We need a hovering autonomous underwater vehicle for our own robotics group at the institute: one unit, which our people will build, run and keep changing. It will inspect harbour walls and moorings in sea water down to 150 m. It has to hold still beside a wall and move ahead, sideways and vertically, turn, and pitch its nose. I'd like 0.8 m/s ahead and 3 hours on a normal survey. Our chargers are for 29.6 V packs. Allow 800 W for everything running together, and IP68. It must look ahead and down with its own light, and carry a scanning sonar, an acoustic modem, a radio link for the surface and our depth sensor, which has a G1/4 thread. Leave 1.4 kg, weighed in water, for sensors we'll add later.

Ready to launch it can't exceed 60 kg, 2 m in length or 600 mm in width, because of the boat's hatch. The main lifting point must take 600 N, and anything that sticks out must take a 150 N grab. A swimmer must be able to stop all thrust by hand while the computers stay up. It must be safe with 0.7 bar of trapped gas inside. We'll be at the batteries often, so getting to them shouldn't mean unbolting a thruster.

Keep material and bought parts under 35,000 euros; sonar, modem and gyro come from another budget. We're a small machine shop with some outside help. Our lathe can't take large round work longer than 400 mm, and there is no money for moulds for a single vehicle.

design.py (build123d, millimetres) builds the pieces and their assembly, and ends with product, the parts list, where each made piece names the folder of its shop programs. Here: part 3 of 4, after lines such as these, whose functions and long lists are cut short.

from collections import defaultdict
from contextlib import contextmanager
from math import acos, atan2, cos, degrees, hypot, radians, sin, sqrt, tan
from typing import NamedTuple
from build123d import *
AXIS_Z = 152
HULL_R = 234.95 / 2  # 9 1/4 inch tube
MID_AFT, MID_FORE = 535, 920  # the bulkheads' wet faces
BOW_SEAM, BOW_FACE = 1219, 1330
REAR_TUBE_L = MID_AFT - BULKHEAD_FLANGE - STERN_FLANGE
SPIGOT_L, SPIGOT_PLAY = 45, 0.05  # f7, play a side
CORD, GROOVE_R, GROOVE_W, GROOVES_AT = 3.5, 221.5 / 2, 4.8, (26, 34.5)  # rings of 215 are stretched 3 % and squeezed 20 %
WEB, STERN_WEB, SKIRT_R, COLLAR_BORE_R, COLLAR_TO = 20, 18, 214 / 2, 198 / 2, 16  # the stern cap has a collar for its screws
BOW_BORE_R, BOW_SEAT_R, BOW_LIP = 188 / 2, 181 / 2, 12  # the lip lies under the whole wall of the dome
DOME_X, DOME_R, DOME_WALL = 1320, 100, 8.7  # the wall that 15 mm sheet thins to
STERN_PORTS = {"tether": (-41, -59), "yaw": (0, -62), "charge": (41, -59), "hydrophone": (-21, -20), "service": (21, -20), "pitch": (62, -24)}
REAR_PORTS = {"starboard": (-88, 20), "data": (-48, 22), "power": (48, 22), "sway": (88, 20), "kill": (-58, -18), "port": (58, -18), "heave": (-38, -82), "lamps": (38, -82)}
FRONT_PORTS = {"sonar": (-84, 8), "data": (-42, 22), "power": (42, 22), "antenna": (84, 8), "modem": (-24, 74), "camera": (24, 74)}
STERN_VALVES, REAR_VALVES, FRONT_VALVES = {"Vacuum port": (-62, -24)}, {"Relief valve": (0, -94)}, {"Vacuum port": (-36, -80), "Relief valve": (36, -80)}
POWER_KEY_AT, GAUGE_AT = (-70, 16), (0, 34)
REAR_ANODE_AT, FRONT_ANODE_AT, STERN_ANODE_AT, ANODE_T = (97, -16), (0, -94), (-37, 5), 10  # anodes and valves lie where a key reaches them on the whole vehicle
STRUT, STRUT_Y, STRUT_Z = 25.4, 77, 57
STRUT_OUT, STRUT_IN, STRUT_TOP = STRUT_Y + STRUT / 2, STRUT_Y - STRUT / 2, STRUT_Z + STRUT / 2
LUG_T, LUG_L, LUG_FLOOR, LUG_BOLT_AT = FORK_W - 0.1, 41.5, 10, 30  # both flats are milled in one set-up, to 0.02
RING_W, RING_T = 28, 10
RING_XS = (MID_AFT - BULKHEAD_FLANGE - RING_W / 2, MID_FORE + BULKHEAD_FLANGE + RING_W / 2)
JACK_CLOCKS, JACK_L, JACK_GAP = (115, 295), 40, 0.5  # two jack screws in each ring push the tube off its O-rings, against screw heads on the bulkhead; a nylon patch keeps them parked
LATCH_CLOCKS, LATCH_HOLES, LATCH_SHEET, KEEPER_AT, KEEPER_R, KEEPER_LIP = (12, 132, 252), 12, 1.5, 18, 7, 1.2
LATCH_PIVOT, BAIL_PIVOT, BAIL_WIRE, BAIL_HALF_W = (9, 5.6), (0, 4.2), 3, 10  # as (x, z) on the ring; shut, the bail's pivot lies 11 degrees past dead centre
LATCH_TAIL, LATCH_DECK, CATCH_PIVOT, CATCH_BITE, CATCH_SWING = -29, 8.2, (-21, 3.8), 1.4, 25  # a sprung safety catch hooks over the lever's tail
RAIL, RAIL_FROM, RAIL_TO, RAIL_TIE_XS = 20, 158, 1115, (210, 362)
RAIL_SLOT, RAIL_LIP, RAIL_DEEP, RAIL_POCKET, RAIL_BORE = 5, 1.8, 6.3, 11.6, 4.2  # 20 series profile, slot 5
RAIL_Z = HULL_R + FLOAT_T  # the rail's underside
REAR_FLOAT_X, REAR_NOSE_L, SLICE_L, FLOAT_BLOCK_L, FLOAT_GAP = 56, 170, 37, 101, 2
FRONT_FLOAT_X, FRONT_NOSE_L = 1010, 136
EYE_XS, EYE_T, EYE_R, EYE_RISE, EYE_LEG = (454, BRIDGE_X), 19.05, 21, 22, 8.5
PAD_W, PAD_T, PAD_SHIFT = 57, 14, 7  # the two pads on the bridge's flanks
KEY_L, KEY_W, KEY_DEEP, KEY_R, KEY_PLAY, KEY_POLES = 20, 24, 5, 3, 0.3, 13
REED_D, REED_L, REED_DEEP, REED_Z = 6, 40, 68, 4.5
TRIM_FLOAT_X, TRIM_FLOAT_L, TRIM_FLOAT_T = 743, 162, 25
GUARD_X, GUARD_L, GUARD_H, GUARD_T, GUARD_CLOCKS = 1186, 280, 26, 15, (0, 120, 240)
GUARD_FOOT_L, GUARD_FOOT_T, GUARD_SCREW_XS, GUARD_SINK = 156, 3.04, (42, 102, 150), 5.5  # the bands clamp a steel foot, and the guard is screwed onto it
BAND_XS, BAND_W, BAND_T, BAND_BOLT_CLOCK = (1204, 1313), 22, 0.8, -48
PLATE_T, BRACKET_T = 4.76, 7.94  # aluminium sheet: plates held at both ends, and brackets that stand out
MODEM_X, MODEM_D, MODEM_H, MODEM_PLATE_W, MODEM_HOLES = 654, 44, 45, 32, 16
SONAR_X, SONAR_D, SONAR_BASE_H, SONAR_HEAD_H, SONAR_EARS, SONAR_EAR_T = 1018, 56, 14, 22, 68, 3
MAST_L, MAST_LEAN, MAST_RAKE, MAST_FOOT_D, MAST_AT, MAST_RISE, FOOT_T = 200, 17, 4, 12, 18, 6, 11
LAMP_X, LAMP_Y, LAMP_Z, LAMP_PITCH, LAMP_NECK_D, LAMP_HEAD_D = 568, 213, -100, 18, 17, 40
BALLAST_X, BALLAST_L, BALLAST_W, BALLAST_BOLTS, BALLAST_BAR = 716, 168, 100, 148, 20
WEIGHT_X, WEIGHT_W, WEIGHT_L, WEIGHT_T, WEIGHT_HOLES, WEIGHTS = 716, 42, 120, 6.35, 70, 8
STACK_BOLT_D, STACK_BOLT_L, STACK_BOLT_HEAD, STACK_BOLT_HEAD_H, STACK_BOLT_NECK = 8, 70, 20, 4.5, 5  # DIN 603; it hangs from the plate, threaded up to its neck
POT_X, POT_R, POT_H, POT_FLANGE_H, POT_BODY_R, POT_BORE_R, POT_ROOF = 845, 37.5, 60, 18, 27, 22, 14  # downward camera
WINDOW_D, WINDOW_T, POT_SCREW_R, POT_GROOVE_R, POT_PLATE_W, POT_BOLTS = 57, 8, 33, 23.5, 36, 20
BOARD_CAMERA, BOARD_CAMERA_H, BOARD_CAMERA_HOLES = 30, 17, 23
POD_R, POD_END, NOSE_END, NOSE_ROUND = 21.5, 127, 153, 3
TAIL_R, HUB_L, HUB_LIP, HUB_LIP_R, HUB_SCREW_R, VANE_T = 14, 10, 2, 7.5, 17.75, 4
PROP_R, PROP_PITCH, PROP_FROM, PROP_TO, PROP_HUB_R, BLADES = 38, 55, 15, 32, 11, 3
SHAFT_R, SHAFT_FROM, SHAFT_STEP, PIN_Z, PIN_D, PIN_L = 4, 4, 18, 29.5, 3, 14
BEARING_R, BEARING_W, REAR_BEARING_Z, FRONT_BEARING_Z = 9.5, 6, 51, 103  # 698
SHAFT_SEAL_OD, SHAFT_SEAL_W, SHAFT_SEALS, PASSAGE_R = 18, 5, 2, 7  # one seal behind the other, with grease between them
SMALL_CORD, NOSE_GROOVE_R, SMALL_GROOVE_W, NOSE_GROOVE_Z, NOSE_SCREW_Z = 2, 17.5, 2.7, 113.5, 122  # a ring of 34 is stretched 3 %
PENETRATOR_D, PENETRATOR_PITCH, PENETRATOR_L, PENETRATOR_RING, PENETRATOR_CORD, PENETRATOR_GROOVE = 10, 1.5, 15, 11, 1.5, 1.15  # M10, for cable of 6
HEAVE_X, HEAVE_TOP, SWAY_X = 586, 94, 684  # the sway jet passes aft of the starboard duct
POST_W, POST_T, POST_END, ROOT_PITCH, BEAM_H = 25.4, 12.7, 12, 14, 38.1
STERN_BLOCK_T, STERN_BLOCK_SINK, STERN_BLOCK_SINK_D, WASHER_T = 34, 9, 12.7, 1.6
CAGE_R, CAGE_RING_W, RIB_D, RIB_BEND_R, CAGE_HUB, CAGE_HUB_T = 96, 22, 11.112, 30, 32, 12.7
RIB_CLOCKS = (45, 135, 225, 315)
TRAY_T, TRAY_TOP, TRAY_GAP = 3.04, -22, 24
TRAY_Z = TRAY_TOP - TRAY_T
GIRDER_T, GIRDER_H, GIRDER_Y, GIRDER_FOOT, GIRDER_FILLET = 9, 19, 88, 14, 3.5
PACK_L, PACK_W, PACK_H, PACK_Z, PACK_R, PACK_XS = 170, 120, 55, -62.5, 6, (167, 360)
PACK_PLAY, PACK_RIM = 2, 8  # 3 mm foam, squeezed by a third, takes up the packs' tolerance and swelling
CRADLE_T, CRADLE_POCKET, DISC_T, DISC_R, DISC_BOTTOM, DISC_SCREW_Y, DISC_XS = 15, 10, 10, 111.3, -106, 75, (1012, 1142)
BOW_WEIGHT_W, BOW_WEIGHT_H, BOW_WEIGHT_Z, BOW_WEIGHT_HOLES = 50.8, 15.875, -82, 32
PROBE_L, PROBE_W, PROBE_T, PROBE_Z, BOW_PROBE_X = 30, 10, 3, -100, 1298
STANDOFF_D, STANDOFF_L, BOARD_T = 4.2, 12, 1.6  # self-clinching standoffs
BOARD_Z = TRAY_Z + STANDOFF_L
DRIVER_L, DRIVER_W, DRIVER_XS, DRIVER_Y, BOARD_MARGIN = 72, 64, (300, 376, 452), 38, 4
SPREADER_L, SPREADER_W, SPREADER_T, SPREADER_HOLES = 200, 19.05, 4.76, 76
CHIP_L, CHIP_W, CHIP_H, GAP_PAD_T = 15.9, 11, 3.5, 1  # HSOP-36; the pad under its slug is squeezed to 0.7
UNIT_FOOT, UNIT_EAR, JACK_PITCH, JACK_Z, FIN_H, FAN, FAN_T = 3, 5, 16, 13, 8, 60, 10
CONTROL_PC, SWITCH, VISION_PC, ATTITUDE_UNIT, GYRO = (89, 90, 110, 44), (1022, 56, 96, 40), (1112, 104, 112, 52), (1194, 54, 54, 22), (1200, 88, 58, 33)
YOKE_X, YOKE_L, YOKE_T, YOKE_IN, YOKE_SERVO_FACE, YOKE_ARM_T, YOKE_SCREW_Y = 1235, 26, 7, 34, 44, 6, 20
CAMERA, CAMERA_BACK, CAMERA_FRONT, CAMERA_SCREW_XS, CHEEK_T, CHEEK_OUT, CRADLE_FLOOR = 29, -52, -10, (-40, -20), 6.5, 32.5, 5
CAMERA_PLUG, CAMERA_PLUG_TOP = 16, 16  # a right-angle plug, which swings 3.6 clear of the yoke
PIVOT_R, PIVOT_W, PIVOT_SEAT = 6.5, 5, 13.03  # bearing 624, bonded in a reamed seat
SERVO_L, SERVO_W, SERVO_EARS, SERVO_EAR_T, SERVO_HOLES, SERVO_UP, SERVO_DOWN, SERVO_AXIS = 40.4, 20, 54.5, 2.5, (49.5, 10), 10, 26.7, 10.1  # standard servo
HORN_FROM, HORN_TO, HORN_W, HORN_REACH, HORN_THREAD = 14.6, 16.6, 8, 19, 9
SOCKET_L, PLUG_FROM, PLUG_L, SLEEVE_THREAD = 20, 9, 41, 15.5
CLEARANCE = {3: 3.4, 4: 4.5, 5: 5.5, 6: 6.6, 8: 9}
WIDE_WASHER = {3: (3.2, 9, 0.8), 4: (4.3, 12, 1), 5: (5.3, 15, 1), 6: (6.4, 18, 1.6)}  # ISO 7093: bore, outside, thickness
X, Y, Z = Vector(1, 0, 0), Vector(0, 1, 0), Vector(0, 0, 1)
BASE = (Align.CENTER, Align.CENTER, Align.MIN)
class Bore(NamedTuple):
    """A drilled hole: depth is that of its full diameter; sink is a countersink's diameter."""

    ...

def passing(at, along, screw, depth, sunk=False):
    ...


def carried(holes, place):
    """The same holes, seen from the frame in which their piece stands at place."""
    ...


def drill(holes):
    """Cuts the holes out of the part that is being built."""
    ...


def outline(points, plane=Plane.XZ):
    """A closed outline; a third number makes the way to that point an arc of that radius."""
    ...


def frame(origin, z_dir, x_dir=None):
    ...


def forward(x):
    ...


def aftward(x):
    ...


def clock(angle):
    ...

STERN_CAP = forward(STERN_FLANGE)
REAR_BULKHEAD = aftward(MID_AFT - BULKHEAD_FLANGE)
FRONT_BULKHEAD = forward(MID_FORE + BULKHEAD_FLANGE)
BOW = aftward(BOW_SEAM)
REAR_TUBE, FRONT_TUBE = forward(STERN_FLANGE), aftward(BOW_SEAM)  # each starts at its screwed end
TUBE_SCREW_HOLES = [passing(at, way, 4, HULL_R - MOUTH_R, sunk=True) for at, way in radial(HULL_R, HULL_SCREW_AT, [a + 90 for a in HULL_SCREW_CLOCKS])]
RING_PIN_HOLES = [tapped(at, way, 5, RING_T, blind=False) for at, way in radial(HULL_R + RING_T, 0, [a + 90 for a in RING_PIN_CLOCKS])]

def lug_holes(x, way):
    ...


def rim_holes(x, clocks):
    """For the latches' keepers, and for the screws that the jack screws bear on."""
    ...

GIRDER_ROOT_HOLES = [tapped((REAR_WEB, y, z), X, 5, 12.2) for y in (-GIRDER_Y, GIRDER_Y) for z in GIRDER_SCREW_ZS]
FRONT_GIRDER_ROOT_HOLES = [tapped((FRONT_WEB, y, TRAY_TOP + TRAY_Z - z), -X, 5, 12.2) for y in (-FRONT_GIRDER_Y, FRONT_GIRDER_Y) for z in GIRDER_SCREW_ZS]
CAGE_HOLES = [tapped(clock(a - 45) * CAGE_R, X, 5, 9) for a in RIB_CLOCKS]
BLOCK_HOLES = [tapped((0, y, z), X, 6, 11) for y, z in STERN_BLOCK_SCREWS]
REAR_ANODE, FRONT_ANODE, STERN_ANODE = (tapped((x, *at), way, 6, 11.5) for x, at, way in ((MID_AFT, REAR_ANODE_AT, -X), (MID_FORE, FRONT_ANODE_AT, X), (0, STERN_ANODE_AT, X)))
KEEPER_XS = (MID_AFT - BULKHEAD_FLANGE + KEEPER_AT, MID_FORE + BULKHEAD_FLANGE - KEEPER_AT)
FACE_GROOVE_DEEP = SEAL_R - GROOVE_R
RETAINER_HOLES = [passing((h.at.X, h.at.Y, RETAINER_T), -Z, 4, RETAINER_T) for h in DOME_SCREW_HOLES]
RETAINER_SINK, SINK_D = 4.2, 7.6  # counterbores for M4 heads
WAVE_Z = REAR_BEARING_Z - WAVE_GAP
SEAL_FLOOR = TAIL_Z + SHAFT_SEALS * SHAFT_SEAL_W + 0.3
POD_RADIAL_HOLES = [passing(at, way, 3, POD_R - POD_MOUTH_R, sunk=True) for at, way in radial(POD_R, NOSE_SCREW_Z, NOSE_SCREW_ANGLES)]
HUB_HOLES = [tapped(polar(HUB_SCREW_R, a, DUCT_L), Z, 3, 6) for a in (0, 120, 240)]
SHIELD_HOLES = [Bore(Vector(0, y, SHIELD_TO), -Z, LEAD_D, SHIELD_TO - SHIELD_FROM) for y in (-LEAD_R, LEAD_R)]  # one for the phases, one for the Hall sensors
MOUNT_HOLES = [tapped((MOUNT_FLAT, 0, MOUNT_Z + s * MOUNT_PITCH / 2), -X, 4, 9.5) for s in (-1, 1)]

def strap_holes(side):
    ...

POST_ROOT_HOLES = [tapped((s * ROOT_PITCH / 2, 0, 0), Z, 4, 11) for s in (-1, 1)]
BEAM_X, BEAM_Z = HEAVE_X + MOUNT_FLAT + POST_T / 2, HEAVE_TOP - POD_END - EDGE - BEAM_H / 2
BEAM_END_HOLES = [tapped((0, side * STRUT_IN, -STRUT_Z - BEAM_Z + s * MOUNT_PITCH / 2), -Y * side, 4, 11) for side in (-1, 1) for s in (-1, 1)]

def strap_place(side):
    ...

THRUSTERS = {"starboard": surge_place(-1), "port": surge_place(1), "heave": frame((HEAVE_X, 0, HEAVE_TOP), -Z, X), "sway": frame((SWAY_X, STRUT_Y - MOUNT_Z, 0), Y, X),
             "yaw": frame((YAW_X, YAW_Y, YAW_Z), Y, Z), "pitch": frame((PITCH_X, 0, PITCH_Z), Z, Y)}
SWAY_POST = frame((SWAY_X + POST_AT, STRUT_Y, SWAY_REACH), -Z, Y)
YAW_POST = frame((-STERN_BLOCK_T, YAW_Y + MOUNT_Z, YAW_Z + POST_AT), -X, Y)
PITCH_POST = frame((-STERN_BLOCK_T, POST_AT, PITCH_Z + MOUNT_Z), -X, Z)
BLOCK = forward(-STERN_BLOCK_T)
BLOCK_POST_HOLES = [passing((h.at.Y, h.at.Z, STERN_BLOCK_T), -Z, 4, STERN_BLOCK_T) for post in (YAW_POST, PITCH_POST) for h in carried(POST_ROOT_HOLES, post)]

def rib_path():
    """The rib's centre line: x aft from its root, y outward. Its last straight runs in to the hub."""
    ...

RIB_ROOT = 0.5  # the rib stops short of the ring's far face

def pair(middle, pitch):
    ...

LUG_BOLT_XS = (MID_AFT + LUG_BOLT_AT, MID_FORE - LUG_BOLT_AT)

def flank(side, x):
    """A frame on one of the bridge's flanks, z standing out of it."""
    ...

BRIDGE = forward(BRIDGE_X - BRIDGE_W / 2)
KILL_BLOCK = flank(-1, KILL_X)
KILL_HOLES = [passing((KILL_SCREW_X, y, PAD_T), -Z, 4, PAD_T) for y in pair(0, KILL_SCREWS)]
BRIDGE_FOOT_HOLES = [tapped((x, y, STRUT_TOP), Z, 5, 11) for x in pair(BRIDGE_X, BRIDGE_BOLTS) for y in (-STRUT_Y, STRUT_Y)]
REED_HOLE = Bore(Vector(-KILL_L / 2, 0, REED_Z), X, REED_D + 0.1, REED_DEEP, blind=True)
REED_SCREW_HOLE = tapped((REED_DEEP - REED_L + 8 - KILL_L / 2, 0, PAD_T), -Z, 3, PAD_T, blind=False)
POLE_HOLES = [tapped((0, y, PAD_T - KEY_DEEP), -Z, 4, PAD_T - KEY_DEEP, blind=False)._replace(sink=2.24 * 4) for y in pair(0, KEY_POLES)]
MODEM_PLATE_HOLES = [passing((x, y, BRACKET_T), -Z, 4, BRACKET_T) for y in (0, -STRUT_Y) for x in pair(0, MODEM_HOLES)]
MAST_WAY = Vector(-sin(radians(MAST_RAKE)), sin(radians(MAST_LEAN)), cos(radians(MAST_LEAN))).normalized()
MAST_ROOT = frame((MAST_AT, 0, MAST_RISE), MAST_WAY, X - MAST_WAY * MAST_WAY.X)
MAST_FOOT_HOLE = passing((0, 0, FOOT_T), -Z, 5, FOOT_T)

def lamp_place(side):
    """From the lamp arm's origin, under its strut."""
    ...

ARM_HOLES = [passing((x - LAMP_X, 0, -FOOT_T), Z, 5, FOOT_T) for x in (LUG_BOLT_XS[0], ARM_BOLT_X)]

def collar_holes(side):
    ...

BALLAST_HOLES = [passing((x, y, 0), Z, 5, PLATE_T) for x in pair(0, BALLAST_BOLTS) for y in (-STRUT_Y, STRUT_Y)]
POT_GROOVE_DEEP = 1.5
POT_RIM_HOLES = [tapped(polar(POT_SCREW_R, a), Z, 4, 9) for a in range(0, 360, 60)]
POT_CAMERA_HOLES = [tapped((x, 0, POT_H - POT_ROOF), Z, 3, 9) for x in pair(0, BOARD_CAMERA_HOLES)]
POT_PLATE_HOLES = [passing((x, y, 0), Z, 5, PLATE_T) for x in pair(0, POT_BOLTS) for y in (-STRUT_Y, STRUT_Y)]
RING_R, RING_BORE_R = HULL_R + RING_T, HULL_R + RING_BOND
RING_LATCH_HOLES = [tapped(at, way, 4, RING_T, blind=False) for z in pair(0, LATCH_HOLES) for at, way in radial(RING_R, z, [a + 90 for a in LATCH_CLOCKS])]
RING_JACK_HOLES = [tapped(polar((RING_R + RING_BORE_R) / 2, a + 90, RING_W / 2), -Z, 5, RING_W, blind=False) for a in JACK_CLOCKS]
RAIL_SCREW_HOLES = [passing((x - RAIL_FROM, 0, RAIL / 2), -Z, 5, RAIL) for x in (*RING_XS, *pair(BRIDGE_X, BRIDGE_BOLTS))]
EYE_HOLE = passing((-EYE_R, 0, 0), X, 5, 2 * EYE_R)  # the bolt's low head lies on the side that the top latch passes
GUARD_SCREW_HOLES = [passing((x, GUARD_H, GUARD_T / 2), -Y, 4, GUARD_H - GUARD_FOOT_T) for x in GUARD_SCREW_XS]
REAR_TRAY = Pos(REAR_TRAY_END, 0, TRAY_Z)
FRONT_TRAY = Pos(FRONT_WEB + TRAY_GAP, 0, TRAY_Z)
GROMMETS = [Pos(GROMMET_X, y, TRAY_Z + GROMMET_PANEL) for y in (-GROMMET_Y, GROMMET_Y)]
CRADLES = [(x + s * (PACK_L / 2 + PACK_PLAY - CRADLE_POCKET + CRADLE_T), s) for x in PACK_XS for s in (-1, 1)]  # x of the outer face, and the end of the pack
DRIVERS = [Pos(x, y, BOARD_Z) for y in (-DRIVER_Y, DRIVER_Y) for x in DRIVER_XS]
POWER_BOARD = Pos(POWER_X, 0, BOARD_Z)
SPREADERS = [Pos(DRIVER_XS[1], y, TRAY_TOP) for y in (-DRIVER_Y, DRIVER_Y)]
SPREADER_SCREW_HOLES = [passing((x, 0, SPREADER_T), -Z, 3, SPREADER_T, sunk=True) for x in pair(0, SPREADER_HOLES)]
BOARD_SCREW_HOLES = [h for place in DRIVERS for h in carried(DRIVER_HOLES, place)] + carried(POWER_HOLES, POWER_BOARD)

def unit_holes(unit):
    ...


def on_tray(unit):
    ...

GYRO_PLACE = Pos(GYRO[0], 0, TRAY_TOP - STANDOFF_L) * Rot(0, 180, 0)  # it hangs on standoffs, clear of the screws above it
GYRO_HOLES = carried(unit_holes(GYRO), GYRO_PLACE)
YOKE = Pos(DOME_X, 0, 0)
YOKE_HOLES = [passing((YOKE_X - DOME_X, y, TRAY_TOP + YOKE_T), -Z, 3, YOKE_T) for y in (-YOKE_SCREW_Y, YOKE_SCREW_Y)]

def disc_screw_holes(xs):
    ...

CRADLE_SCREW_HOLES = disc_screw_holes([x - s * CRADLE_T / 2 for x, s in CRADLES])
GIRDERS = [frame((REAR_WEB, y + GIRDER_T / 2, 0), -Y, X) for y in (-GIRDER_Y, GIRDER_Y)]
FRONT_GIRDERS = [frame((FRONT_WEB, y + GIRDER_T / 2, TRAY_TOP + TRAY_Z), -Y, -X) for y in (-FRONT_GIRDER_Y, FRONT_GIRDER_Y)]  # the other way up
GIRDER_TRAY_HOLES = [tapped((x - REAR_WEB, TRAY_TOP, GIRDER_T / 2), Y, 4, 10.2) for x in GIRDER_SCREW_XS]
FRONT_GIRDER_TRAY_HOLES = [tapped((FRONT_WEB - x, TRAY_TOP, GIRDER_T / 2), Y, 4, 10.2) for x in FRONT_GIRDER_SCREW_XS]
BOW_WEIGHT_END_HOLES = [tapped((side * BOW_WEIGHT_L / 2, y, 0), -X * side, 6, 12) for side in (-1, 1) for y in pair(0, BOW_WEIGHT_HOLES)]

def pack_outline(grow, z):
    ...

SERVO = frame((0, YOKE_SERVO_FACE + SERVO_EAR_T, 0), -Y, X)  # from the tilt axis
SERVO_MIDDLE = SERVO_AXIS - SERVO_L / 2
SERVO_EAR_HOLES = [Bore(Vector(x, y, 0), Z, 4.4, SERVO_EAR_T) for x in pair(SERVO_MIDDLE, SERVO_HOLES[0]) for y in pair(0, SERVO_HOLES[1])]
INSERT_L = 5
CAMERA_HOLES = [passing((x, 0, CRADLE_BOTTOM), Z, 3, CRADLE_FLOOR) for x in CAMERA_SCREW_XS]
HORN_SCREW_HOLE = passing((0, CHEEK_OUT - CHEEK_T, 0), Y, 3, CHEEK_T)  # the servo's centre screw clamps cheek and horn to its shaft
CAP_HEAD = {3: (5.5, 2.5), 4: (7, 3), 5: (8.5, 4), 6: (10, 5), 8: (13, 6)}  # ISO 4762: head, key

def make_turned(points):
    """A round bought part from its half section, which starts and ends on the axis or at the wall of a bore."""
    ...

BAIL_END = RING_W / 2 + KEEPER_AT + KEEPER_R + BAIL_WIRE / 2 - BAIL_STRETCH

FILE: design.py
def make_reed_sensor():
    return make_turned([(0, 0), (REED_D / 2, 0), (REED_D / 2, REED_L), (0, REED_L)])


def make_board_camera():
    """Hangs from the pot's roof at z = 0 and looks down."""
    with BuildPart() as camera:
        with BuildSketch(Plane.XY.offset(-BOARD_CAMERA_H)):
            RectangleRounded(BOARD_CAMERA, BOARD_CAMERA, 3)
        extrude(amount=9)
        with Locations(*[(x, 0, -BOARD_CAMERA_H) for x in pair(0, BOARD_CAMERA_HOLES)]):
            Cylinder(3, BOARD_CAMERA_H, align=BASE)
            Hole(1.7)
        with Locations((0, 0, -BOARD_CAMERA_H - 18)):
            Cylinder(7, 18, align=BASE)
    return camera.part


def make_bow_camera():
    """Looks along x; the entrance pupil lies at the origin."""
    lens = [(CAMERA_FRONT, 0), (CAMERA_FRONT, 13), (2, 13), (2, 16), (14, 16), (14, 15), (28, 15), (34, 21), (48, 21), (48, 19), (42, 17), (45, 0)]
    with BuildPart() as camera:
        with BuildSketch(Plane.YZ.offset(CAMERA_BACK)):
            RectangleRounded(CAMERA, CAMERA, 2)
        extrude(amount=CAMERA_FRONT - CAMERA_BACK)
        revolve(outline(lens), Axis.X)
        with Locations((CAMERA_BACK - CAMERA_PLUG / 2, 0, -CAMERA_PLUG / 2)):
            Box(CAMERA_PLUG, CAMERA_PLUG, CAMERA_PLUG / 2 + CAMERA_PLUG_TOP, align=BASE)  # the lead's plug
        with Locations(*[(x, 0, -CAMERA / 2) for x in CAMERA_SCREW_XS]):
            Hole(1.5, 7)
    return camera.part


def make_servo_case():
    with BuildPart() as case:
        with Locations((SERVO_MIDDLE, 0, -SERVO_DOWN)):
            Box(SERVO_L, SERVO_W, SERVO_UP + SERVO_DOWN, align=BASE)
        with BuildSketch():
            with Locations((SERVO_MIDDLE, 0)):
                RectangleRounded(SERVO_EARS, SERVO_W, 1.6)
        extrude(amount=SERVO_EAR_T)
        Cylinder(6.5, SERVO_UP + 1.6, align=BASE)
        with Locations((0, 0, SERVO_UP + 1.6)):
            Hole(3, 5)
        drill(SERVO_EAR_HOLES)
    return case.part


def make_servo_horn():
    with BuildPart() as horn:
        with BuildSketch(Plane.XY.offset(HORN_FROM)):
            with Locations((HORN_W / 4 - HORN_REACH / 2, 0)):
                SlotOverall(HORN_REACH + HORN_W / 2, HORN_W)
        extrude(amount=HORN_TO - HORN_FROM)
        with Locations((0, 0, SERVO_UP - 3.4)):
            Cylinder(2.95, HORN_FROM - SERVO_UP + 3.4, align=BASE)  # the output shaft
        with Locations((0, 0, HORN_TO)):
            Hole(1.5, HORN_THREAD)
    return horn.part


def make_unit(unit, fins, sockets, rows=(0,)):
    """A cased unit on a foot plate, with sockets in its port side. A fan on the fins of each computer drives the hull's air along the cold tube."""
    _, length, width, height = unit
    with BuildPart() as case:
        with BuildSketch():
            RectangleRounded(length, width + 4 * UNIT_EAR, 3)
        extrude(amount=UNIT_FOOT)
        with BuildSketch():
            RectangleRounded(length - 2, width, 3)
        extrude(amount=height)
        if fins:
            with Locations((0, 0, height - FIN_H)):
                with GridLocations(0, (width - 16) / (fins - 1), 1, fins):
                    Box(length, 5, FIN_H, align=BASE, mode=Mode.SUBTRACT)
            with BuildSketch(Plane.XY.offset(height)):
                RectangleRounded(FAN, FAN, 4)
                Circle(FAN / 2 - 1.5, mode=Mode.SUBTRACT)
                Circle(FAN / 5)
                with PolarLocations(FAN / 3, 7):
                    Rectangle(FAN / 3, 2, rotation=15)
            extrude(amount=FAN_T)
        with Locations(*[(0, width / 2, JACK_Z + row * JACK_PITCH) for row in rows]):
            with GridLocations(JACK_PITCH, 0, sockets, 1):
                Box(12, 4, 11, mode=Mode.SUBTRACT)
        drill(unit_holes(unit))
    return case.part


def make_battery_pack():
    with BuildPart() as pack:
        with BuildSketch(Plane.YZ):
            RectangleRounded(PACK_W, PACK_H, PACK_R)
        extrude(amount=PACK_L / 2, both=True)
    return pack.part


def make_pack_liner():
    """Foam tape, laid round a cradle's pocket and over its floor, drawn as the pack squeezes it."""
    with BuildPart() as liner:
        extrude(pack_outline(PACK_PLAY, CRADLE_T), -CRADLE_POCKET)
        extrude(pack_outline(0, CRADLE_T), PACK_PLAY - CRADLE_POCKET, mode=Mode.SUBTRACT)
        extrude(pack_outline(-PACK_RIM, 0), CRADLE_T, mode=Mode.SUBTRACT)
    return liner.part


def make_slab(thickness):
    """The bridge chip, and the pad between its slug and the heat spreader."""
    with BuildPart() as slab:
        Box(CHIP_L, CHIP_W, thickness, align=BASE)
    return slab.part


def make_leak_probe():
    with BuildPart() as probe:
        Box(PROBE_L, PROBE_W, PROBE_T, align=BASE)
        Hole(CLEARANCE[3] / 2)
    return probe.part


# ---------------------------------------------------------------- assembly, in the order in which it is built
places = defaultdict(list)
moving = defaultdict(list)
joins, joints, loops, drives = [], [], [], []
benches = [[]]
AFLOAT = Pos(0, 0, AXIS_Z)


def axis_of(place, way=Z):
    return carried([Bore(Vector(), way, 0, 0)], place)[0].along


def numbers(vector):
    return [round(v, 4) for v in vector]


def add_copy(name, place, body=None):
    places[name].append(AFLOAT * place)
    copy = f"{name}-{len(places[name])}"
    if body:
        moving[body].append(copy)
    return copy


def step(copies, way=None, travel=60, **words):
    benches[-1].append({"put": copies, **({"from": numbers(way), "travel": travel} if way is not None else {}), **words})


def put(name, place, way=None, travel=60, body=None, **words):
    copy = add_copy(name, place, body)
    step([copy], way, travel, **words)
    return copy


@contextmanager
def aside(name, way, travel):
    benches.append([])
    yield
    steps = benches.pop()
    benches[-1].append({"group": name, "steps": steps})
    step(["@" + name], way, travel)


def fasten(name, holes, place=Pos(), grip=0, body=None, washers=False):
    """Screws into the holes, their heads grip above the mouths; on plastic and on the rail's slot they bear on wide washers."""
    # Screws in tapped metal go in with medium threadlocker. Their seats are scraped bare, so that they bond each wet piece to an anode
    d, length = map(int, name.rpartition("M")[2].split("x"))
    if washers:
        for h in carried(holes, place):
            put(f"Wide washer M{d}", frame(h.at - h.along * grip, -h.along), -h.along, 12, body)
        grip += WIDE_WASHER[d][2]
    return [put(name, frame(h.at - h.along * grip, -h.along), -h.along, length + 2, body) for h in carried(holes, place)]


def bolt(name, holes, place=Pos(), through=0, body=None, under_strut=False, washers=False):
    """Screws through the holes and what lies behind them, with lock nuts; under a strut these come in from the side."""
    fasten(name, holes, place, body=body, washers=washers)
    size = name.split()[-1].partition("x")[0]
    for h in carried(holes, place):
        seat = frame(h.at + h.along * (h.depth + through), h.along)
        if under_strut:
            put("Lock nut " + size, seat, path=[numbers(h.along * 12), [0, 50 if h.at.Y > 0 else -50, 0]])
        else:
            put("Lock nut " + size, seat, h.along, 14, body)


def bearing(size, place, way, travel, inner_body):
    rings = [add_copy(f"Bearing {size} inner ring", place, inner_body), add_copy(f"Bearing {size} outer ring", place)]
    step(rings, way, travel)
    return rings


def drive(name, place, fixed, turning, ratings, **limits):
    joints.append({"name": name, "type": "hinge", "on": "hull", "moves": name, "at": numbers((AFLOAT * place).position), "axis": numbers(axis_of(place)), **limits})
    drives.append({"joint": name, "by": [fixed, turning], **ratings})


def fit_penetrator(place):
    put("Penetrator O-ring", place * Pos(0, 0, PENETRATOR_GROOVE - PENETRATOR_CORD / 2), axis_of(place), 5)
    put("Penetrator", place, axis_of(place), 14)

def build_thruster(name):
    place, body = THRUSTERS[name], name + " propeller"
    nose, at = axis_of(place), lambda z: place * Pos(0, 0, z)
    pod = put("Pod", place)
    stator = put("Stator", place, nose, 70)
    put("Wave washer", at(WAVE_Z), nose, 84)
    with aside(name + " rotor", nose, 128):
        shaft = put("Propeller shaft", place, body=body)
        rotor = put("Rotor", place, nose, 56, body)
        rear = bearing(698, at(REAR_BEARING_Z), -nose, 56, body)
        front = bearing(698, at(FRONT_BEARING_Z), nose, 8, body)
    with aside(name + " end shield", nose, 30):
        shield = put("End shield", place)
        joins.extend([put("Lead bush", place * Pos(h.at + h.along * h.depth), nose, 6), shield, "press"] for h in SHIELD_HOLES)
    with aside(name + " nose", nose, 20):
        put("Nose cap", place)
        put("Nose O-ring", at(NOSE_GROOVE_Z + SMALL_GROOVE_W / 2), -nose, 8)
        fit_penetrator(at(NOSE_END))
    fasten("Countersunk screw M3x8", POD_RADIAL_HOLES, place, -0.1)
    seals = [put("Shaft seal", at(SEAL_FLOOR - k * SHAFT_SEAL_W) * Rot(180, 0, 0), -nose, 45) for k in range(SHAFT_SEALS)]  # their open sides face the sea
    put("Cross pin", at(PIN_Z) * Rot(0, 90, 0) * Pos(0, 0, -PIN_L / 2), axis_of(place, X), 16, body)
    put("Duct", place, -nose, 50)
    fasten("Cap screw M3x16", HUB_HOLES, place, HUB_L + HUB_LIP)
    put("Propeller", place, -nose, 36, body)
    put("Washer M6", at(PROP_FROM - WASHER_T), -nose, 18, body)
    put("Lock nut M6", at(PROP_FROM - WASHER_T) * Rot(180, 0, 0), -nose, 16, body)
    joins.extend([[stator, pod, "glue"], [rotor, shaft, "glue"], [rear[0], shaft, "press"], [front[0], shaft, "press"], *[[seal, pod, "press"] for seal in seals]])
    # Held still in sea water, the propeller takes 0.2 N m at 3,200 rpm and gives 29 N; at the peak of 7 A it gives 52 N.
    # At 150 m the outer seal's PTFE lip runs on the chrome at 2 MPa m/s and takes 0.02 N m of that, which leaves 26 N and 49 N.
    drive(body, place, stator, rotor, {"rated": 0.2, "peak": 0.35, "speed": 4500 * 6, "brake": False})


def mount_thruster(name, way, travel, screw, grip):
    with aside(name + " thruster", way, travel):
        build_thruster(name)
    fasten(screw, MOUNT_HOLES, THRUSTERS[name], grip)


def spigot_rings(place):
    for start in GROOVES_AT:
        put("Hull O-ring", place * Pos(0, 0, start + GROOVE_W / 2), axis_of(place), SPIGOT_L - start + 2)


def fit_ports(x, way, sockets, valves):
    for port, (y, z) in sockets.items():
        put("Coaxial socket" if port == "antenna" else "Wet socket", frame((x, y, z), way), way, WEB + 2)
    for name, (y, z) in valves.items():
        put(name, frame((x, y, z), way), way, WEB + 2)


def fit_anode(hole):
    put("Anode", frame(hole.at, -hole.along), -hole.along, 12)
    fasten("Cap screw M6x20", [hole], grip=ANODE_T)


def plug_in(name, x, way, sockets):
    """Each comes in from the side, or from above or below if it lies beyond the struts."""
    for port, (y, z) in sorted(sockets.items(), key=lambda item: abs(item[1][0])):
        sideways = [] if x == 0 else [[0, 0, z]] if abs(z) > STRUT_TOP else [[0, 110 if y > 0 else -110, 0]]
        put("Coaxial plug" if port == "antenna" else name, frame(Vector(x, y, z) + way * PLUG_FROM, way), path=[numbers(way * (SOCKET_L - PLUG_FROM + 1)), *sideways])


def build_bulkhead(name, place, x, way, sockets, valves, anode):
    put(name, place)
    spigot_rings(place)
    fit_ports(x, way, sockets, valves)
    fit_anode(anode)
    for hole in lug_holes(x, -way):
        put("Strut lug", frame(hole.at, way, Y), way, 20)
        fasten("Cap screw M6x20", [hole], grip=LUG_FLOOR)


def bolt_foot(holes, place):
    """A nylon foot on a strut: each bolt bears on a steel sleeve."""
    for h in carried(holes, place):
        put("Foot sleeve", frame(h.at, h.along), -h.along, FOOT_T + 2)
    bolt("Cap screw M5x45", holes, place, STRUT, washers=True)


def from_above(x, y, screw=5):
    return passing((x, y, STRUT_TOP), -Z, screw, STRUT)


def build_midsection():
    build_bulkhead("Rear bulkhead", REAR_BULKHEAD, MID_AFT, X, REAR_PORTS, REAR_VALVES, REAR_ANODE)
    with aside("lower frame", X, 50):
        beam = Pos(BEAM_X, 0, BEAM_Z)
        put("Heave beam", beam)
        for side in (-1, 1):
            put("Lower strut", Pos(MID_AFT, side * STRUT_Y, -STRUT_Z), Y * side, 30)
        fasten("Cap screw M4x35", BEAM_END_HOLES, beam, STRUT)
        mount_thruster("heave", -X, 60, "Cap screw M4x20", POST_T)
    with aside("upper frame", X, 50):
        put("Bridge", BRIDGE)
        for y in (-STRUT_Y, STRUT_Y):
            put("Upper strut", Pos(MID_AFT, y, STRUT_Z), -Z, 30)
        fasten("Cap screw M5x35", BRIDGE_FOOT_HOLES, grip=STRUT)
        put("Sway post", SWAY_POST, -Z, 20)
        fasten("Cap screw M4x35", POST_ROOT_HOLES, SWAY_POST, STRUT)
        mount_thruster("sway", -Z, 100, "Cap screw M4x20", POST_T)
    with aside("front bulkhead", X, 50):
        build_bulkhead("Front bulkhead", FRONT_BULKHEAD, MID_FORE, -X, FRONT_PORTS, FRONT_VALVES, FRONT_ANODE)
        put("Pressure sensor", frame((MID_FORE, *GAUGE_AT), -X), -X, WEB + 2)
    bolt("Cap screw M5x35", [from_above(LUG_BOLT_XS[0], -STRUT_Y), from_above(LUG_BOLT_XS[0], STRUT_Y), from_above(LUG_BOLT_XS[1], -STRUT_Y)])
    bolt("Cap screw M5x35", [passing((LUG_BOLT_XS[1], y, -STRUT_TOP), Z, 5, STRUT) for y in (-STRUT_Y, STRUT_Y)])
    with aside("mast", Z, 40):
        joins.append([put("Mast foot", MAST_FOOT), put("Antenna", MAST_FOOT * MAST_ROOT, MAST_WAY, 25), "glue"])
    bolt_foot([MAST_FOOT_HOLE], MAST_FOOT)
    plug_in("Wet plug", MID_AFT, X, REAR_PORTS)
    plug_in("Wet plug", MID_FORE, -X, FRONT_PORTS)
    for side, name, strap in ((-1, "starboard", "Surge strap"), (1, "port", "Port surge strap")):
        with aside(name + " surge drive", Y * side, 60):
            put(strap, strap_place(side))
            mount_thruster(name, -axis_of(THRUSTERS[name], X), 40, "Cap screw M4x16", BRACKET_T)
        bolt("Cap screw M4x40", strap_holes(side), strap_place(side), STRUT)
        with aside(name + " lamp", -Z, 60):
            arm, eye = put(name.capitalize() + " lamp arm", arm_place(side)), arm_place(side) * lamp_place(side)
            joins.append([put("Lamp", eye, axis_of(eye), 75), arm, "clamp"])
            bolt("Cap screw M3x20", collar_holes(side), arm_place(side))
        bolt_foot(ARM_HOLES, arm_place(side))
    with aside("modem", Z, 70):
        put("Modem plate", MODEM_PLATE)
        put("Acoustic modem", MODEM_PLATE * Pos(0, 0, BRACKET_T), Z, 10)
        fasten("Cap screw M4x16", [passing((x, 0, 0), Z, 4, BRACKET_T) for x in pair(0, MODEM_HOLES)], MODEM_PLATE)
    bolt("Cap screw M4x40", MODEM_PLATE_HOLES[2:], MODEM_PLATE, STRUT)
    with aside("kill switch", axis_of(KILL_BLOCK), 30):
        put("Kill switch block", KILL_BLOCK)
        poles = fasten("Pole screw M4x8", POLE_HOLES, KILL_BLOCK)
        put("Reed sensor", KILL_BLOCK * frame(REED_HOLE.at + X * (REED_DEEP - REED_L), X), -X, REED_DEEP + 2)
        fasten("Set screw M3x6", [REED_SCREW_HOLE], KILL_BLOCK, REED_Z + REED_D / 2 + 6 - PAD_T)
        magnet = put("Kill magnet", KILL_BLOCK * Pos(0, 0, PAD_T - KEY_DEEP), axis_of(KILL_BLOCK), 10)
    fasten("Cap screw M4x16", KILL_HOLES, KILL_BLOCK, -RETAINER_SINK)
    pad = put("Trim float", flank(1, TRIM_FLOAT_X), axis_of(flank(1, 0)), 20)
    joins.extend([*[[magnet, pole, "magnet"] for pole in poles], [pad, "Bridge-1", "glue"]])
    with aside("downward camera", -Z, 100):
        pot = Pos(POT_X, 0, -STRUT_TOP)
        put("Camera pot", pot)
        fit_penetrator(pot * Pos(0, 0, POT_H))
        put("Downward camera", pot * Pos(0, 0, POT_H - POT_ROOF), -Z, 50)
        fasten("Cap screw M3x25", POT_CAMERA_HOLES, pot, BOARD_CAMERA_H)
        put("Window O-ring", pot * Pos(0, 0, WINDOW_T + POT_GROOVE_DEEP - SMALL_CORD / 2), -Z, 12)
        put("Camera window", pot, -Z, 10)
        put("Camera plate", pot * Pos(0, 0, -PLATE_T), -Z, 10)
        fasten("Cap screw M4x12", POT_RIM_HOLES, pot, PLATE_T)
    bolt("Cap screw M5x40", POT_PLATE_HOLES, pot * Pos(0, 0, -PLATE_T), STRUT, under_strut=True)
    with aside("ballast", -Z, 60):
        plate = Pos(BALLAST_X, 0, -STRUT_TOP - PLATE_T)
        put("Ballast plate", plate)
        # The bolts stay where they are and point away from the thrusters; the nuts run up them to clamp any number of weights.
        stack, ys = Pos(WEIGHT_X, 0, -STRUT_TOP - PLATE_T - WEIGHTS * WEIGHT_T), pair(0, WEIGHT_HOLES)
        for y in ys:
            put("Carriage bolt", Pos(WEIGHT_X, y, -STRUT_TOP), Z, STACK_BOLT_L + 2)
        for k in reversed(range(WEIGHTS)):
            put("Trim weight", stack * Pos(0, 0, k * WEIGHT_T), -Z, STACK_BOLT_L)
        for y in ys:
            put("Washer M8", stack * Pos(0, y, -WASHER_T), -Z, 20)
            put("Lock nut M8", stack * frame((0, y, -WASHER_T), -Z), -Z, 20)
    bolt("Cap screw M5x40", BALLAST_HOLES, plate, STRUT, under_strut=True)


def fit_unit(name, unit, place, screw="Cap screw M3x6"):
    put(name, place, axis_of(place), 60)
    fasten(screw, unit_holes(unit), place)


def fit_standoffs(tray, holes, z, way):
    """They are pressed through the sheet from its face at z, and stand out along way."""
    standoffs = [add_copy("Standoff", frame((h.at.X, h.at.Y, z), way)) for h in holes]
    step(standoffs, -way, STANDOFF_L + 2)
    joins.extend([s, tray, "press"] for s in standoffs)  # each clinches into the sheet


def fit_probe(x, way):
    """Leak water tips its hull down and runs to the far end, so each hull has a probe at both ends."""
    place = frame((x, 0, PROBE_Z), way, Y)
    put("Leak probe", place, way, 5)
    fasten("Cap screw M3x10", [passing((0, 0, PROBE_T), -Z, 3, PROBE_T)], place)


def build_rear_tray():
    with aside("rear tray", -X, 70):
        fit_standoffs(put("Rear tray", REAR_TRAY), BOARD_SCREW_HOLES, TRAY_Z, Z)
        for place in GROMMETS:
            put("Grommet", place, Z, 10)
        for place in SPREADERS:
            spreader = put("Heat spreader", place, Z, 20)
            fasten("Countersunk screw M3x8", SPREADER_SCREW_HOLES, place, -0.1)
            joins.extend([put("Gap pad", Pos(x, place.position.Y, TRAY_TOP + SPREADER_T), Z, 10), spreader, "glue"] for x in DRIVER_XS)
        for k, place in enumerate(DRIVERS):
            with aside(f"driver {k + 1}", Z, 40):
                joins.append([put("Driver board", place), put("Bridge chip", place * Rot(180, 0, 0), -Z, 5), "solder"])
        put("Power board", POWER_BOARD, Z, 40)
        fasten("Cap screw M3x6", BOARD_SCREW_HOLES)
        fit_unit("Control computer", CONTROL_PC, on_tray(CONTROL_PC))
        for place in GIRDERS:
            put("Tray girder", place, Z, 60)
            fasten("Button screw M4x12", GIRDER_TRAY_HOLES, place, TRAY_T)
    fasten("Cap screw M5x25", GIRDER_ROOT_HOLES, grip=GIRDER_FOOT)
    for k, x in enumerate(PACK_XS):
        with aside(f"battery {k + 1}", -Z, 160):
            put("Battery pack", Pos(x, 0, PACK_Z))
            for face, end in CRADLES[2 * k:2 * k + 2]:
                with aside(f"cradle at {face:g}", X * end, 14):
                    place = aftward(face) if end > 0 else forward(face)
                    put("Battery cradle", place)
                    put("Pack liner", place, -X * end, 12)
            fit_probe(*((CRADLES[-1][0], X) if k else (CRADLES[0][0], -X)))
    fasten("Button screw M4x12", CRADLE_SCREW_HOLES)


def build_front_tray():
    with aside("front tray", X, 30):
        fit_standoffs(put("Front tray", FRONT_TRAY), GYRO_HOLES, TRAY_TOP, -Z)
        for place in FRONT_GIRDERS:
            put("Front girder", place, -Z, 60)
            fasten("Button screw M4x12", FRONT_GIRDER_TRAY_HOLES, place, TRAY_T)
    fasten("Cap screw M5x25", FRONT_GIRDER_ROOT_HOLES, grip=GIRDER_FOOT)
    with aside("bow ballast", -Z, 160):
        weight = Pos(sum(DISC_XS) / 2, 0, BOW_WEIGHT_Z)
        put("Bow weight", weight)
        for x, way in zip(DISC_XS, (-X, X)):
            put("Support disc", forward(x - DISC_T / 2), way, 10)
        fasten("Cap screw M6x20", BOW_WEIGHT_END_HOLES, weight, DISC_T, washers=True)
        fit_probe(DISC_XS[0] - DISC_T / 2, -X)
        fit_probe(DISC_XS[1] + DISC_T / 2, X)
    fasten("Button screw M4x12", disc_screw_holes(DISC_XS))
    fit_unit("Fibre-optic gyro", GYRO, GYRO_PLACE, "Cap screw M3x8")
    for name, unit in (("Ethernet switch", SWITCH), ("Vision computer", VISION_PC), ("Attitude unit", ATTITUDE_UNIT)):
        fit_unit(name, unit, on_tray(unit))
    with aside("camera head", Z, 60):
        tilt, yoke, servo = "camera tilt", put("Camera yoke", YOKE), YOKE * SERVO
        for h in carried(SERVO_EAR_HOLES, servo):
            joins.append([put("Insert M3", frame(h.at - Y * SERVO_EAR_T, Y), Y, INSERT_L + 2), yoke, "press"])  # knurled and set hot
        rings = bearing(624, YOKE * frame((0, -YOKE_IN, 0), -Y), Y, 8, tilt)
        put("Camera cradle", YOKE, Z, 50, tilt)
        case, horn = add_copy("Servo case", servo), add_copy("Servo horn", servo, tilt)
        step([case, horn], Y, 20)
        fasten("Cap screw M3x8", SERVO_EAR_HOLES, servo, washers=True)
        fasten("Cap screw M3x12", [HORN_SCREW_HOLE], YOKE, body=tilt, washers=True)
        joins.append([rings[1], yoke, "glue"])
        bolt("Cap screw M4x20", [passing((0, -YOKE_IN - PIVOT_W, 0), Y, 4, PIVOT_W)], YOKE, YOKE_IN - CHEEK_OUT + CHEEK_T, tilt)
        put("Bow camera", YOKE, Z, 40, tilt)
        fasten("Cap screw M3x10", CAMERA_HOLES, YOKE, body=tilt)
        drive(tilt, YOKE * frame((0, 0, 0), Y), case, horn, {"rated": 0.65, "peak": 2, "speed": 300, "brake": False}, range=[-45, 45])
    fasten("Cap screw M3x10", YOKE_HOLES, YOKE)


def fit_latch(name, place):
    """Three latches hold a hull against the relief valve's 0.7 bar, with 940 N each. Past dead centre the bail's pull keeps the lever on its base; the catch holds it when depth slackens the bail."""
    out, side, at = axis_of(place), numbers(axis_of(place, Y)), lambda x, z: numbers((AFLOAT * place * Pos(x, 0, z)).position)
    lever, bail, catch = name + " lever", name + " bail", name + " catch"
    parts = [add_copy("Latch", place), add_copy("Latch lever", place, lever), add_copy("Latch bail", place, bail), add_copy("Latch catch", place, catch)]
    step(parts, path=[numbers(axis_of(place, X) * 1.4), numbers(out * 15)])
    joints.append({"name": catch, "type": "hinge", "on": "hull", "moves": catch, "at": at(*CATCH_PIVOT), "axis": side, "range": [0, CATCH_SWING], "holds_by": [parts[3], parts[0]]})
    joints.append({"name": lever, "type": "hinge", "on": "hull", "moves": lever, "at": at(*LATCH_PIVOT), "axis": side, "range": [0, 110], "after": {catch: CATCH_SWING},
                   "holds_by": [parts[3], parts[1]]})
    joints.append({"name": bail, "type": "hinge", "on": lever, "moves": bail, "at": at(*BAIL_PIVOT), "axis": side})
    loops.append({"between": ["hull", bail], "type": "slot", "at": at(BAIL_END, BAIL_PIVOT[1]), "axis": side, "along": numbers(axis_of(place, X))})


def fit_tube(name, place, x, post_x, toward, travel):
    """The tube with its ring; toward points to the bulkhead."""
    with aside(name.lower(), -toward, travel):
        tube = put(name, place)
        joins.append([put("Clamp ring", forward(x), toward, RING_W + 2), tube, "glue"])
        fasten("Button screw M5x12", RING_PIN_HOLES, forward(x))
        tip = X * post_x - toward * (CAP_HEAD[8][0] / 2 + JACK_GAP)
        for h in carried(RING_JACK_HOLES, forward(x)):
            put(f"Set screw M5x{JACK_L}", frame(Vector(0, h.at.Y, h.at.Z) + tip - toward * JACK_L, -toward), -toward, JACK_L + 2)
    fasten("Cap screw M8x10", rim_holes(post_x, JACK_CLOCKS))


def close_hulls():
    """A hull is opened with no pressure in it: the vacuum port's cap comes off first, the bails are unhooked, the levers laid back under their catches, and the rail's screw taken out of the ring.
    Turned in alternately, the two jack screws (550 N and 0.6 N m each) move the tube the 14 mm that free its O-rings; then it is drawn off by hand.
    The vacuum pump draws it home again, with the jack screws backed off. Stern cap and bow, with their screws out, are eased off by a lever in the notches."""
    fit_tube("Rear tube", REAR_TUBE, RING_XS[0], KEEPER_XS[0], X, REAR_TUBE_L)
    fit_tube("Front tube", FRONT_TUBE, RING_XS[1], KEEPER_XS[1], -X, 430)
    with aside("stern cap", -X, SPIGOT_L + 120):  # its leads are plugged while it stands this far off
        put("Stern cap", STERN_CAP)
        spigot_rings(STERN_CAP)
        fit_ports(0, -X, STERN_PORTS | {"key": POWER_KEY_AT}, STERN_VALVES)
        fit_anode(STERN_ANODE)
    with aside("bow", X, 200):
        bow = put("Bow section", BOW)
        joins.append([put("Leak probe", BOW_PROBE, -X, 130), bow, "glue"])
        spigot_rings(BOW)
        put("Dome O-ring", forward(BOW_FACE - FACE_GROOVE_DEEP + CORD / 2), X, 10)
        put("Dome", forward(DOME_X), X, 20)
        put("Dome retainer", forward(BOW_FACE), X, 100)
        fasten("Cap screw M4x16", RETAINER_HOLES, forward(BOW_FACE), -RETAINER_SINK)
    for place in (REAR_TUBE, FRONT_TUBE):
        fasten("Countersunk screw M4x12", TUBE_SCREW_HOLES, place, -0.1)
    for hull, x, keeper_x, toward in zip(("Rear", "Front"), RING_XS, KEEPER_XS, (X, -X)):
        for k, hole in enumerate(rim_holes(keeper_x, LATCH_CLOCKS), 1):
            out = -hole.along
            put("Latch keeper", frame(hole.at, out), out, 11)
            fit_latch(f"{hull.lower()} latch {k}", frame(X * x + out * RING_R, out, toward))
        fasten("Button screw M4x10", RING_LATCH_HOLES, forward(x), LATCH_SHEET)


def fit_top_side():
    slice_x = REAR_FLOAT_X + REAR_NOSE_L + FLOAT_GAP
    for name, place, tube in (("Rear float nose", Pos(REAR_FLOAT_X, 0, 0), "Rear tube-1"), ("Float slice", Pos(slice_x, 0, 0), "Rear tube-1"),
                              ("Float block", Pos(slice_x + SLICE_L + FLOAT_GAP, 0, 0), "Rear tube-1"), ("Float slice", Pos(FRONT_FLOAT_X, 0, 0), "Front tube-1"),
                              ("Front float nose", Pos(FRONT_FLOAT_X + SLICE_L + FLOAT_GAP + FRONT_NOSE_L, 0, 0) * Rot(0, 0, 180), "Front tube-1")):
        joins.append([put(name, place, Z, 70), tube, "glue"])
    rail, sonar = Pos(RAIL_FROM, 0, RAIL_Z + RAIL / 2), Pos(SONAR_X, 0, RAIL_Z + RAIL)
    with aside("rail", Z, 60):
        joins.append([put("Top rail", rail), put("Rail fairing", Pos(HEAVE_X, 0, RAIL_Z), -Z, 10), "glue"])
    fasten("Button screw M5x30", RAIL_SCREW_HOLES, rail, washers=True)
    for x in EYE_XS:
        eye = Pos(x, 0, RAIL_Z + RAIL / 2) * forward(0)
        put("Lifting eye", eye, Z, 25)
        bolt("Button screw M5x50", [EYE_HOLE], eye)
    for x in pair(SONAR_X, SONAR_EARS):
        put("Slot nut", Pos(x, 0, RAIL_Z + RAIL - RAIL_LIP), X, RAIL_TO - x + 6)
    base, head = add_copy("Sonar base", sonar), add_copy("Sonar head", sonar, "sonar")
    step([base, head], Z, 30)
    fasten("Cap screw M4x8", [passing((x, 0, SONAR_EAR_T), -Z, 4, 0) for x in pair(0, SONAR_EARS)], sonar)
    drive("sonar", sonar, base, head, {"rated": 0.05, "peak": 0.08, "speed": 24, "brake": False})
    with aside("bands", X, 300):
        feet = [add_copy("Guard foot", frame(X * GUARD_X + clock(a) * HULL_R, clock(a), X)) for a in GUARD_CLOCKS]
        step(feet)
        bands = [put("Band clamp", forward(x), X, GUARD_FOOT_L) for x in BAND_XS]
    joins.extend([[bands[0], "Front tube-1", "clamp"], [bands[1], "Bow section-1", "clamp"], *[[band, foot, "clamp"] for band in bands for foot in feet]])
    for a in GUARD_CLOCKS:
        place = frame(X * GUARD_X + clock(a) * HULL_R - X.cross(clock(a)) * GUARD_T / 2, X.cross(clock(a)), X)
        put("Guard", place, clock(a), 30)
        fasten("Cap screw M4x20", GUARD_SCREW_HOLES, place, -GUARD_SINK)


def fit_stern():
    with aside("stern block", -X, 40):
        put("Stern block", BLOCK)
        for name, place in (("Yaw post", YAW_POST), ("Pitch post", PITCH_POST)):
            put(name, place, -X, 10)
        fasten("Cap screw M4x35", BLOCK_POST_HOLES, BLOCK, -STERN_BLOCK_SINK, washers=True)
    fasten("Cap screw M6x45", BLOCK_HOLES, Pos(), STERN_BLOCK_T, washers=True)
    with aside("cage", -X, 230):
        ring = put("Cage ring", aftward(0))
        ribs = [add_copy("Cage rib", frame(clock(a) * CAGE_R - X * RIB_ROOT, clock(a).cross(X), -X)) for a in RIB_CLOCKS]
        step(ribs, -X, 10)
        tip = RIB_ROOT + rib_path().bounding_box().max.X
        hub = put("Cage hub", aftward(CAGE_HUB_T / 2 - tip) * Rot(0, 0, RIB_CLOCKS[0]), -X, 15)
        joins.extend([rib, other, "weld"] for rib in ribs for other in (ring, hub))  # TIG
    fasten("Cap screw M5x12", CAGE_HOLES, grip=PLATE_T)
    plug_in("Stern plug", 0, -X, STERN_PORTS)
    mount_thruster("yaw", -Y, 200, "Cap screw M4x20", POST_T)
    mount_thruster("pitch", -Z, 200, "Cap screw M4x20", POST_T)
    put("Power key", frame(Vector(0, *POWER_KEY_AT) - X * PLUG_FROM, -X), path=[numbers(-X * (SOCKET_L - PLUG_FROM + 1)), [0, -90, 0]])


def arm_place(side):
    return Pos(LAMP_X, side * STRUT_Y, -STRUT_TOP)


MAST_FOOT = Pos(LUG_BOLT_XS[1], STRUT_Y, STRUT_TOP)
MODEM_PLATE = Pos(MODEM_X, 0, STRUT_TOP)
BOW_PROBE = Pos(BOW_PROBE_X, 0, -sqrt(BOW_BORE_R**2 - (PROBE_W / 2) ** 2))


def build():
    build_midsection()
    build_rear_tray()
    build_front_tray()
    close_hulls()
    fit_top_side()
    fit_stern()

# ---------------------------------------------------------------- cables
BLACK_CABLE, PALE_CABLE, RED_CABLE, BLUE_CABLE = "black rubber", "#8fae92 plastic", "red plastic", "blue plastic"
LEAD_ENDS = [frame((-218, 168, 130), (-37, 80, 22)), frame((-231, 199, 106), (-56, 46, 22))]
CHARGE_END, TETHER_END = frame((-120, -104, -56), X), frame((-122, -114, 74), (-32, -14, -16))
LEAD_END = ((8, 0, 14), (13, 14, 54), (7, 54, 84))  # a free lead's moulded sleeve, connector and cap: across, from, to


def cable(d, finish, *corners, ends_on="hull"):
    """A cable along straights between the corners, each corner rounded as widely as its two straights allow."""
    points = [Vector(c) for c in corners]
    ways = [(b - a).normalized() for a, b in zip(points, points[1:])]
    runs = [(b - a).length for a, b in zip(points, points[1:])]
    turns = [0, *[tan(radians(a.get_angle(b)) / 2) for a, b in zip(ways, ways[1:])], 0]
    through = [(points[0], ways[0])]
    for k in range(1, len(points) - 1):
        cut = turns[k] * min(runs[k - 1] / (turns[k - 1] + turns[k]), runs[k] / (turns[k] + turns[k + 1]), 25 * d)
        through += [(points[k] - ways[k - 1] * cut, ways[k - 1]), (points[k] + ways[k] * cut, ways[k])]
    through.append((points[-1], ways[-1]))
    through = [a for a, b in zip(through, through[1:]) if (b[0] - a[0]).length > 0.5] + through[-1:]
    bodies = ["hull"] * (len(through) - 1) + [ends_on]
    return {"d": d, "finish": finish, "through": [[body, numbers(p + Z * AXIS_Z), numbers(way)] for body, (p, way) in zip(bodies, through)]}


def leaving(place, point, way, run):
    """A cable's end on a piece, and the corner run further out."""
    end = carried([Bore(Vector(point), way, 0, 0)], place)[0]
    return [end.at, end.at + end.along * run]


def wet(x, way, port, run):
    return leaving(Pos(x, *port), way * (PLUG_FROM + PLUG_L), way, run)


def dry(x, way, port, run=20):
    return leaving(Pos(x, *port), Vector(), way, run)[::-1]


def nose(name, run=24):
    return leaving(THRUSTERS[name], (0, 0, NOSE_END + PENETRATOR_L), Z, run)[::-1]


def jack(board, at, height):
    return leaving(board, (*at, BOARD_T), Z, height - BOARD_Z - BOARD_T)


def socket(unit, column, run=16, row=0, place=None):
    """The columns count from the unit's middle, in pitches."""
    return leaving(place or on_tray(unit), (column * JACK_PITCH, unit[2] / 2 - 2, JACK_Z + row * JACK_PITCH), Y, run)
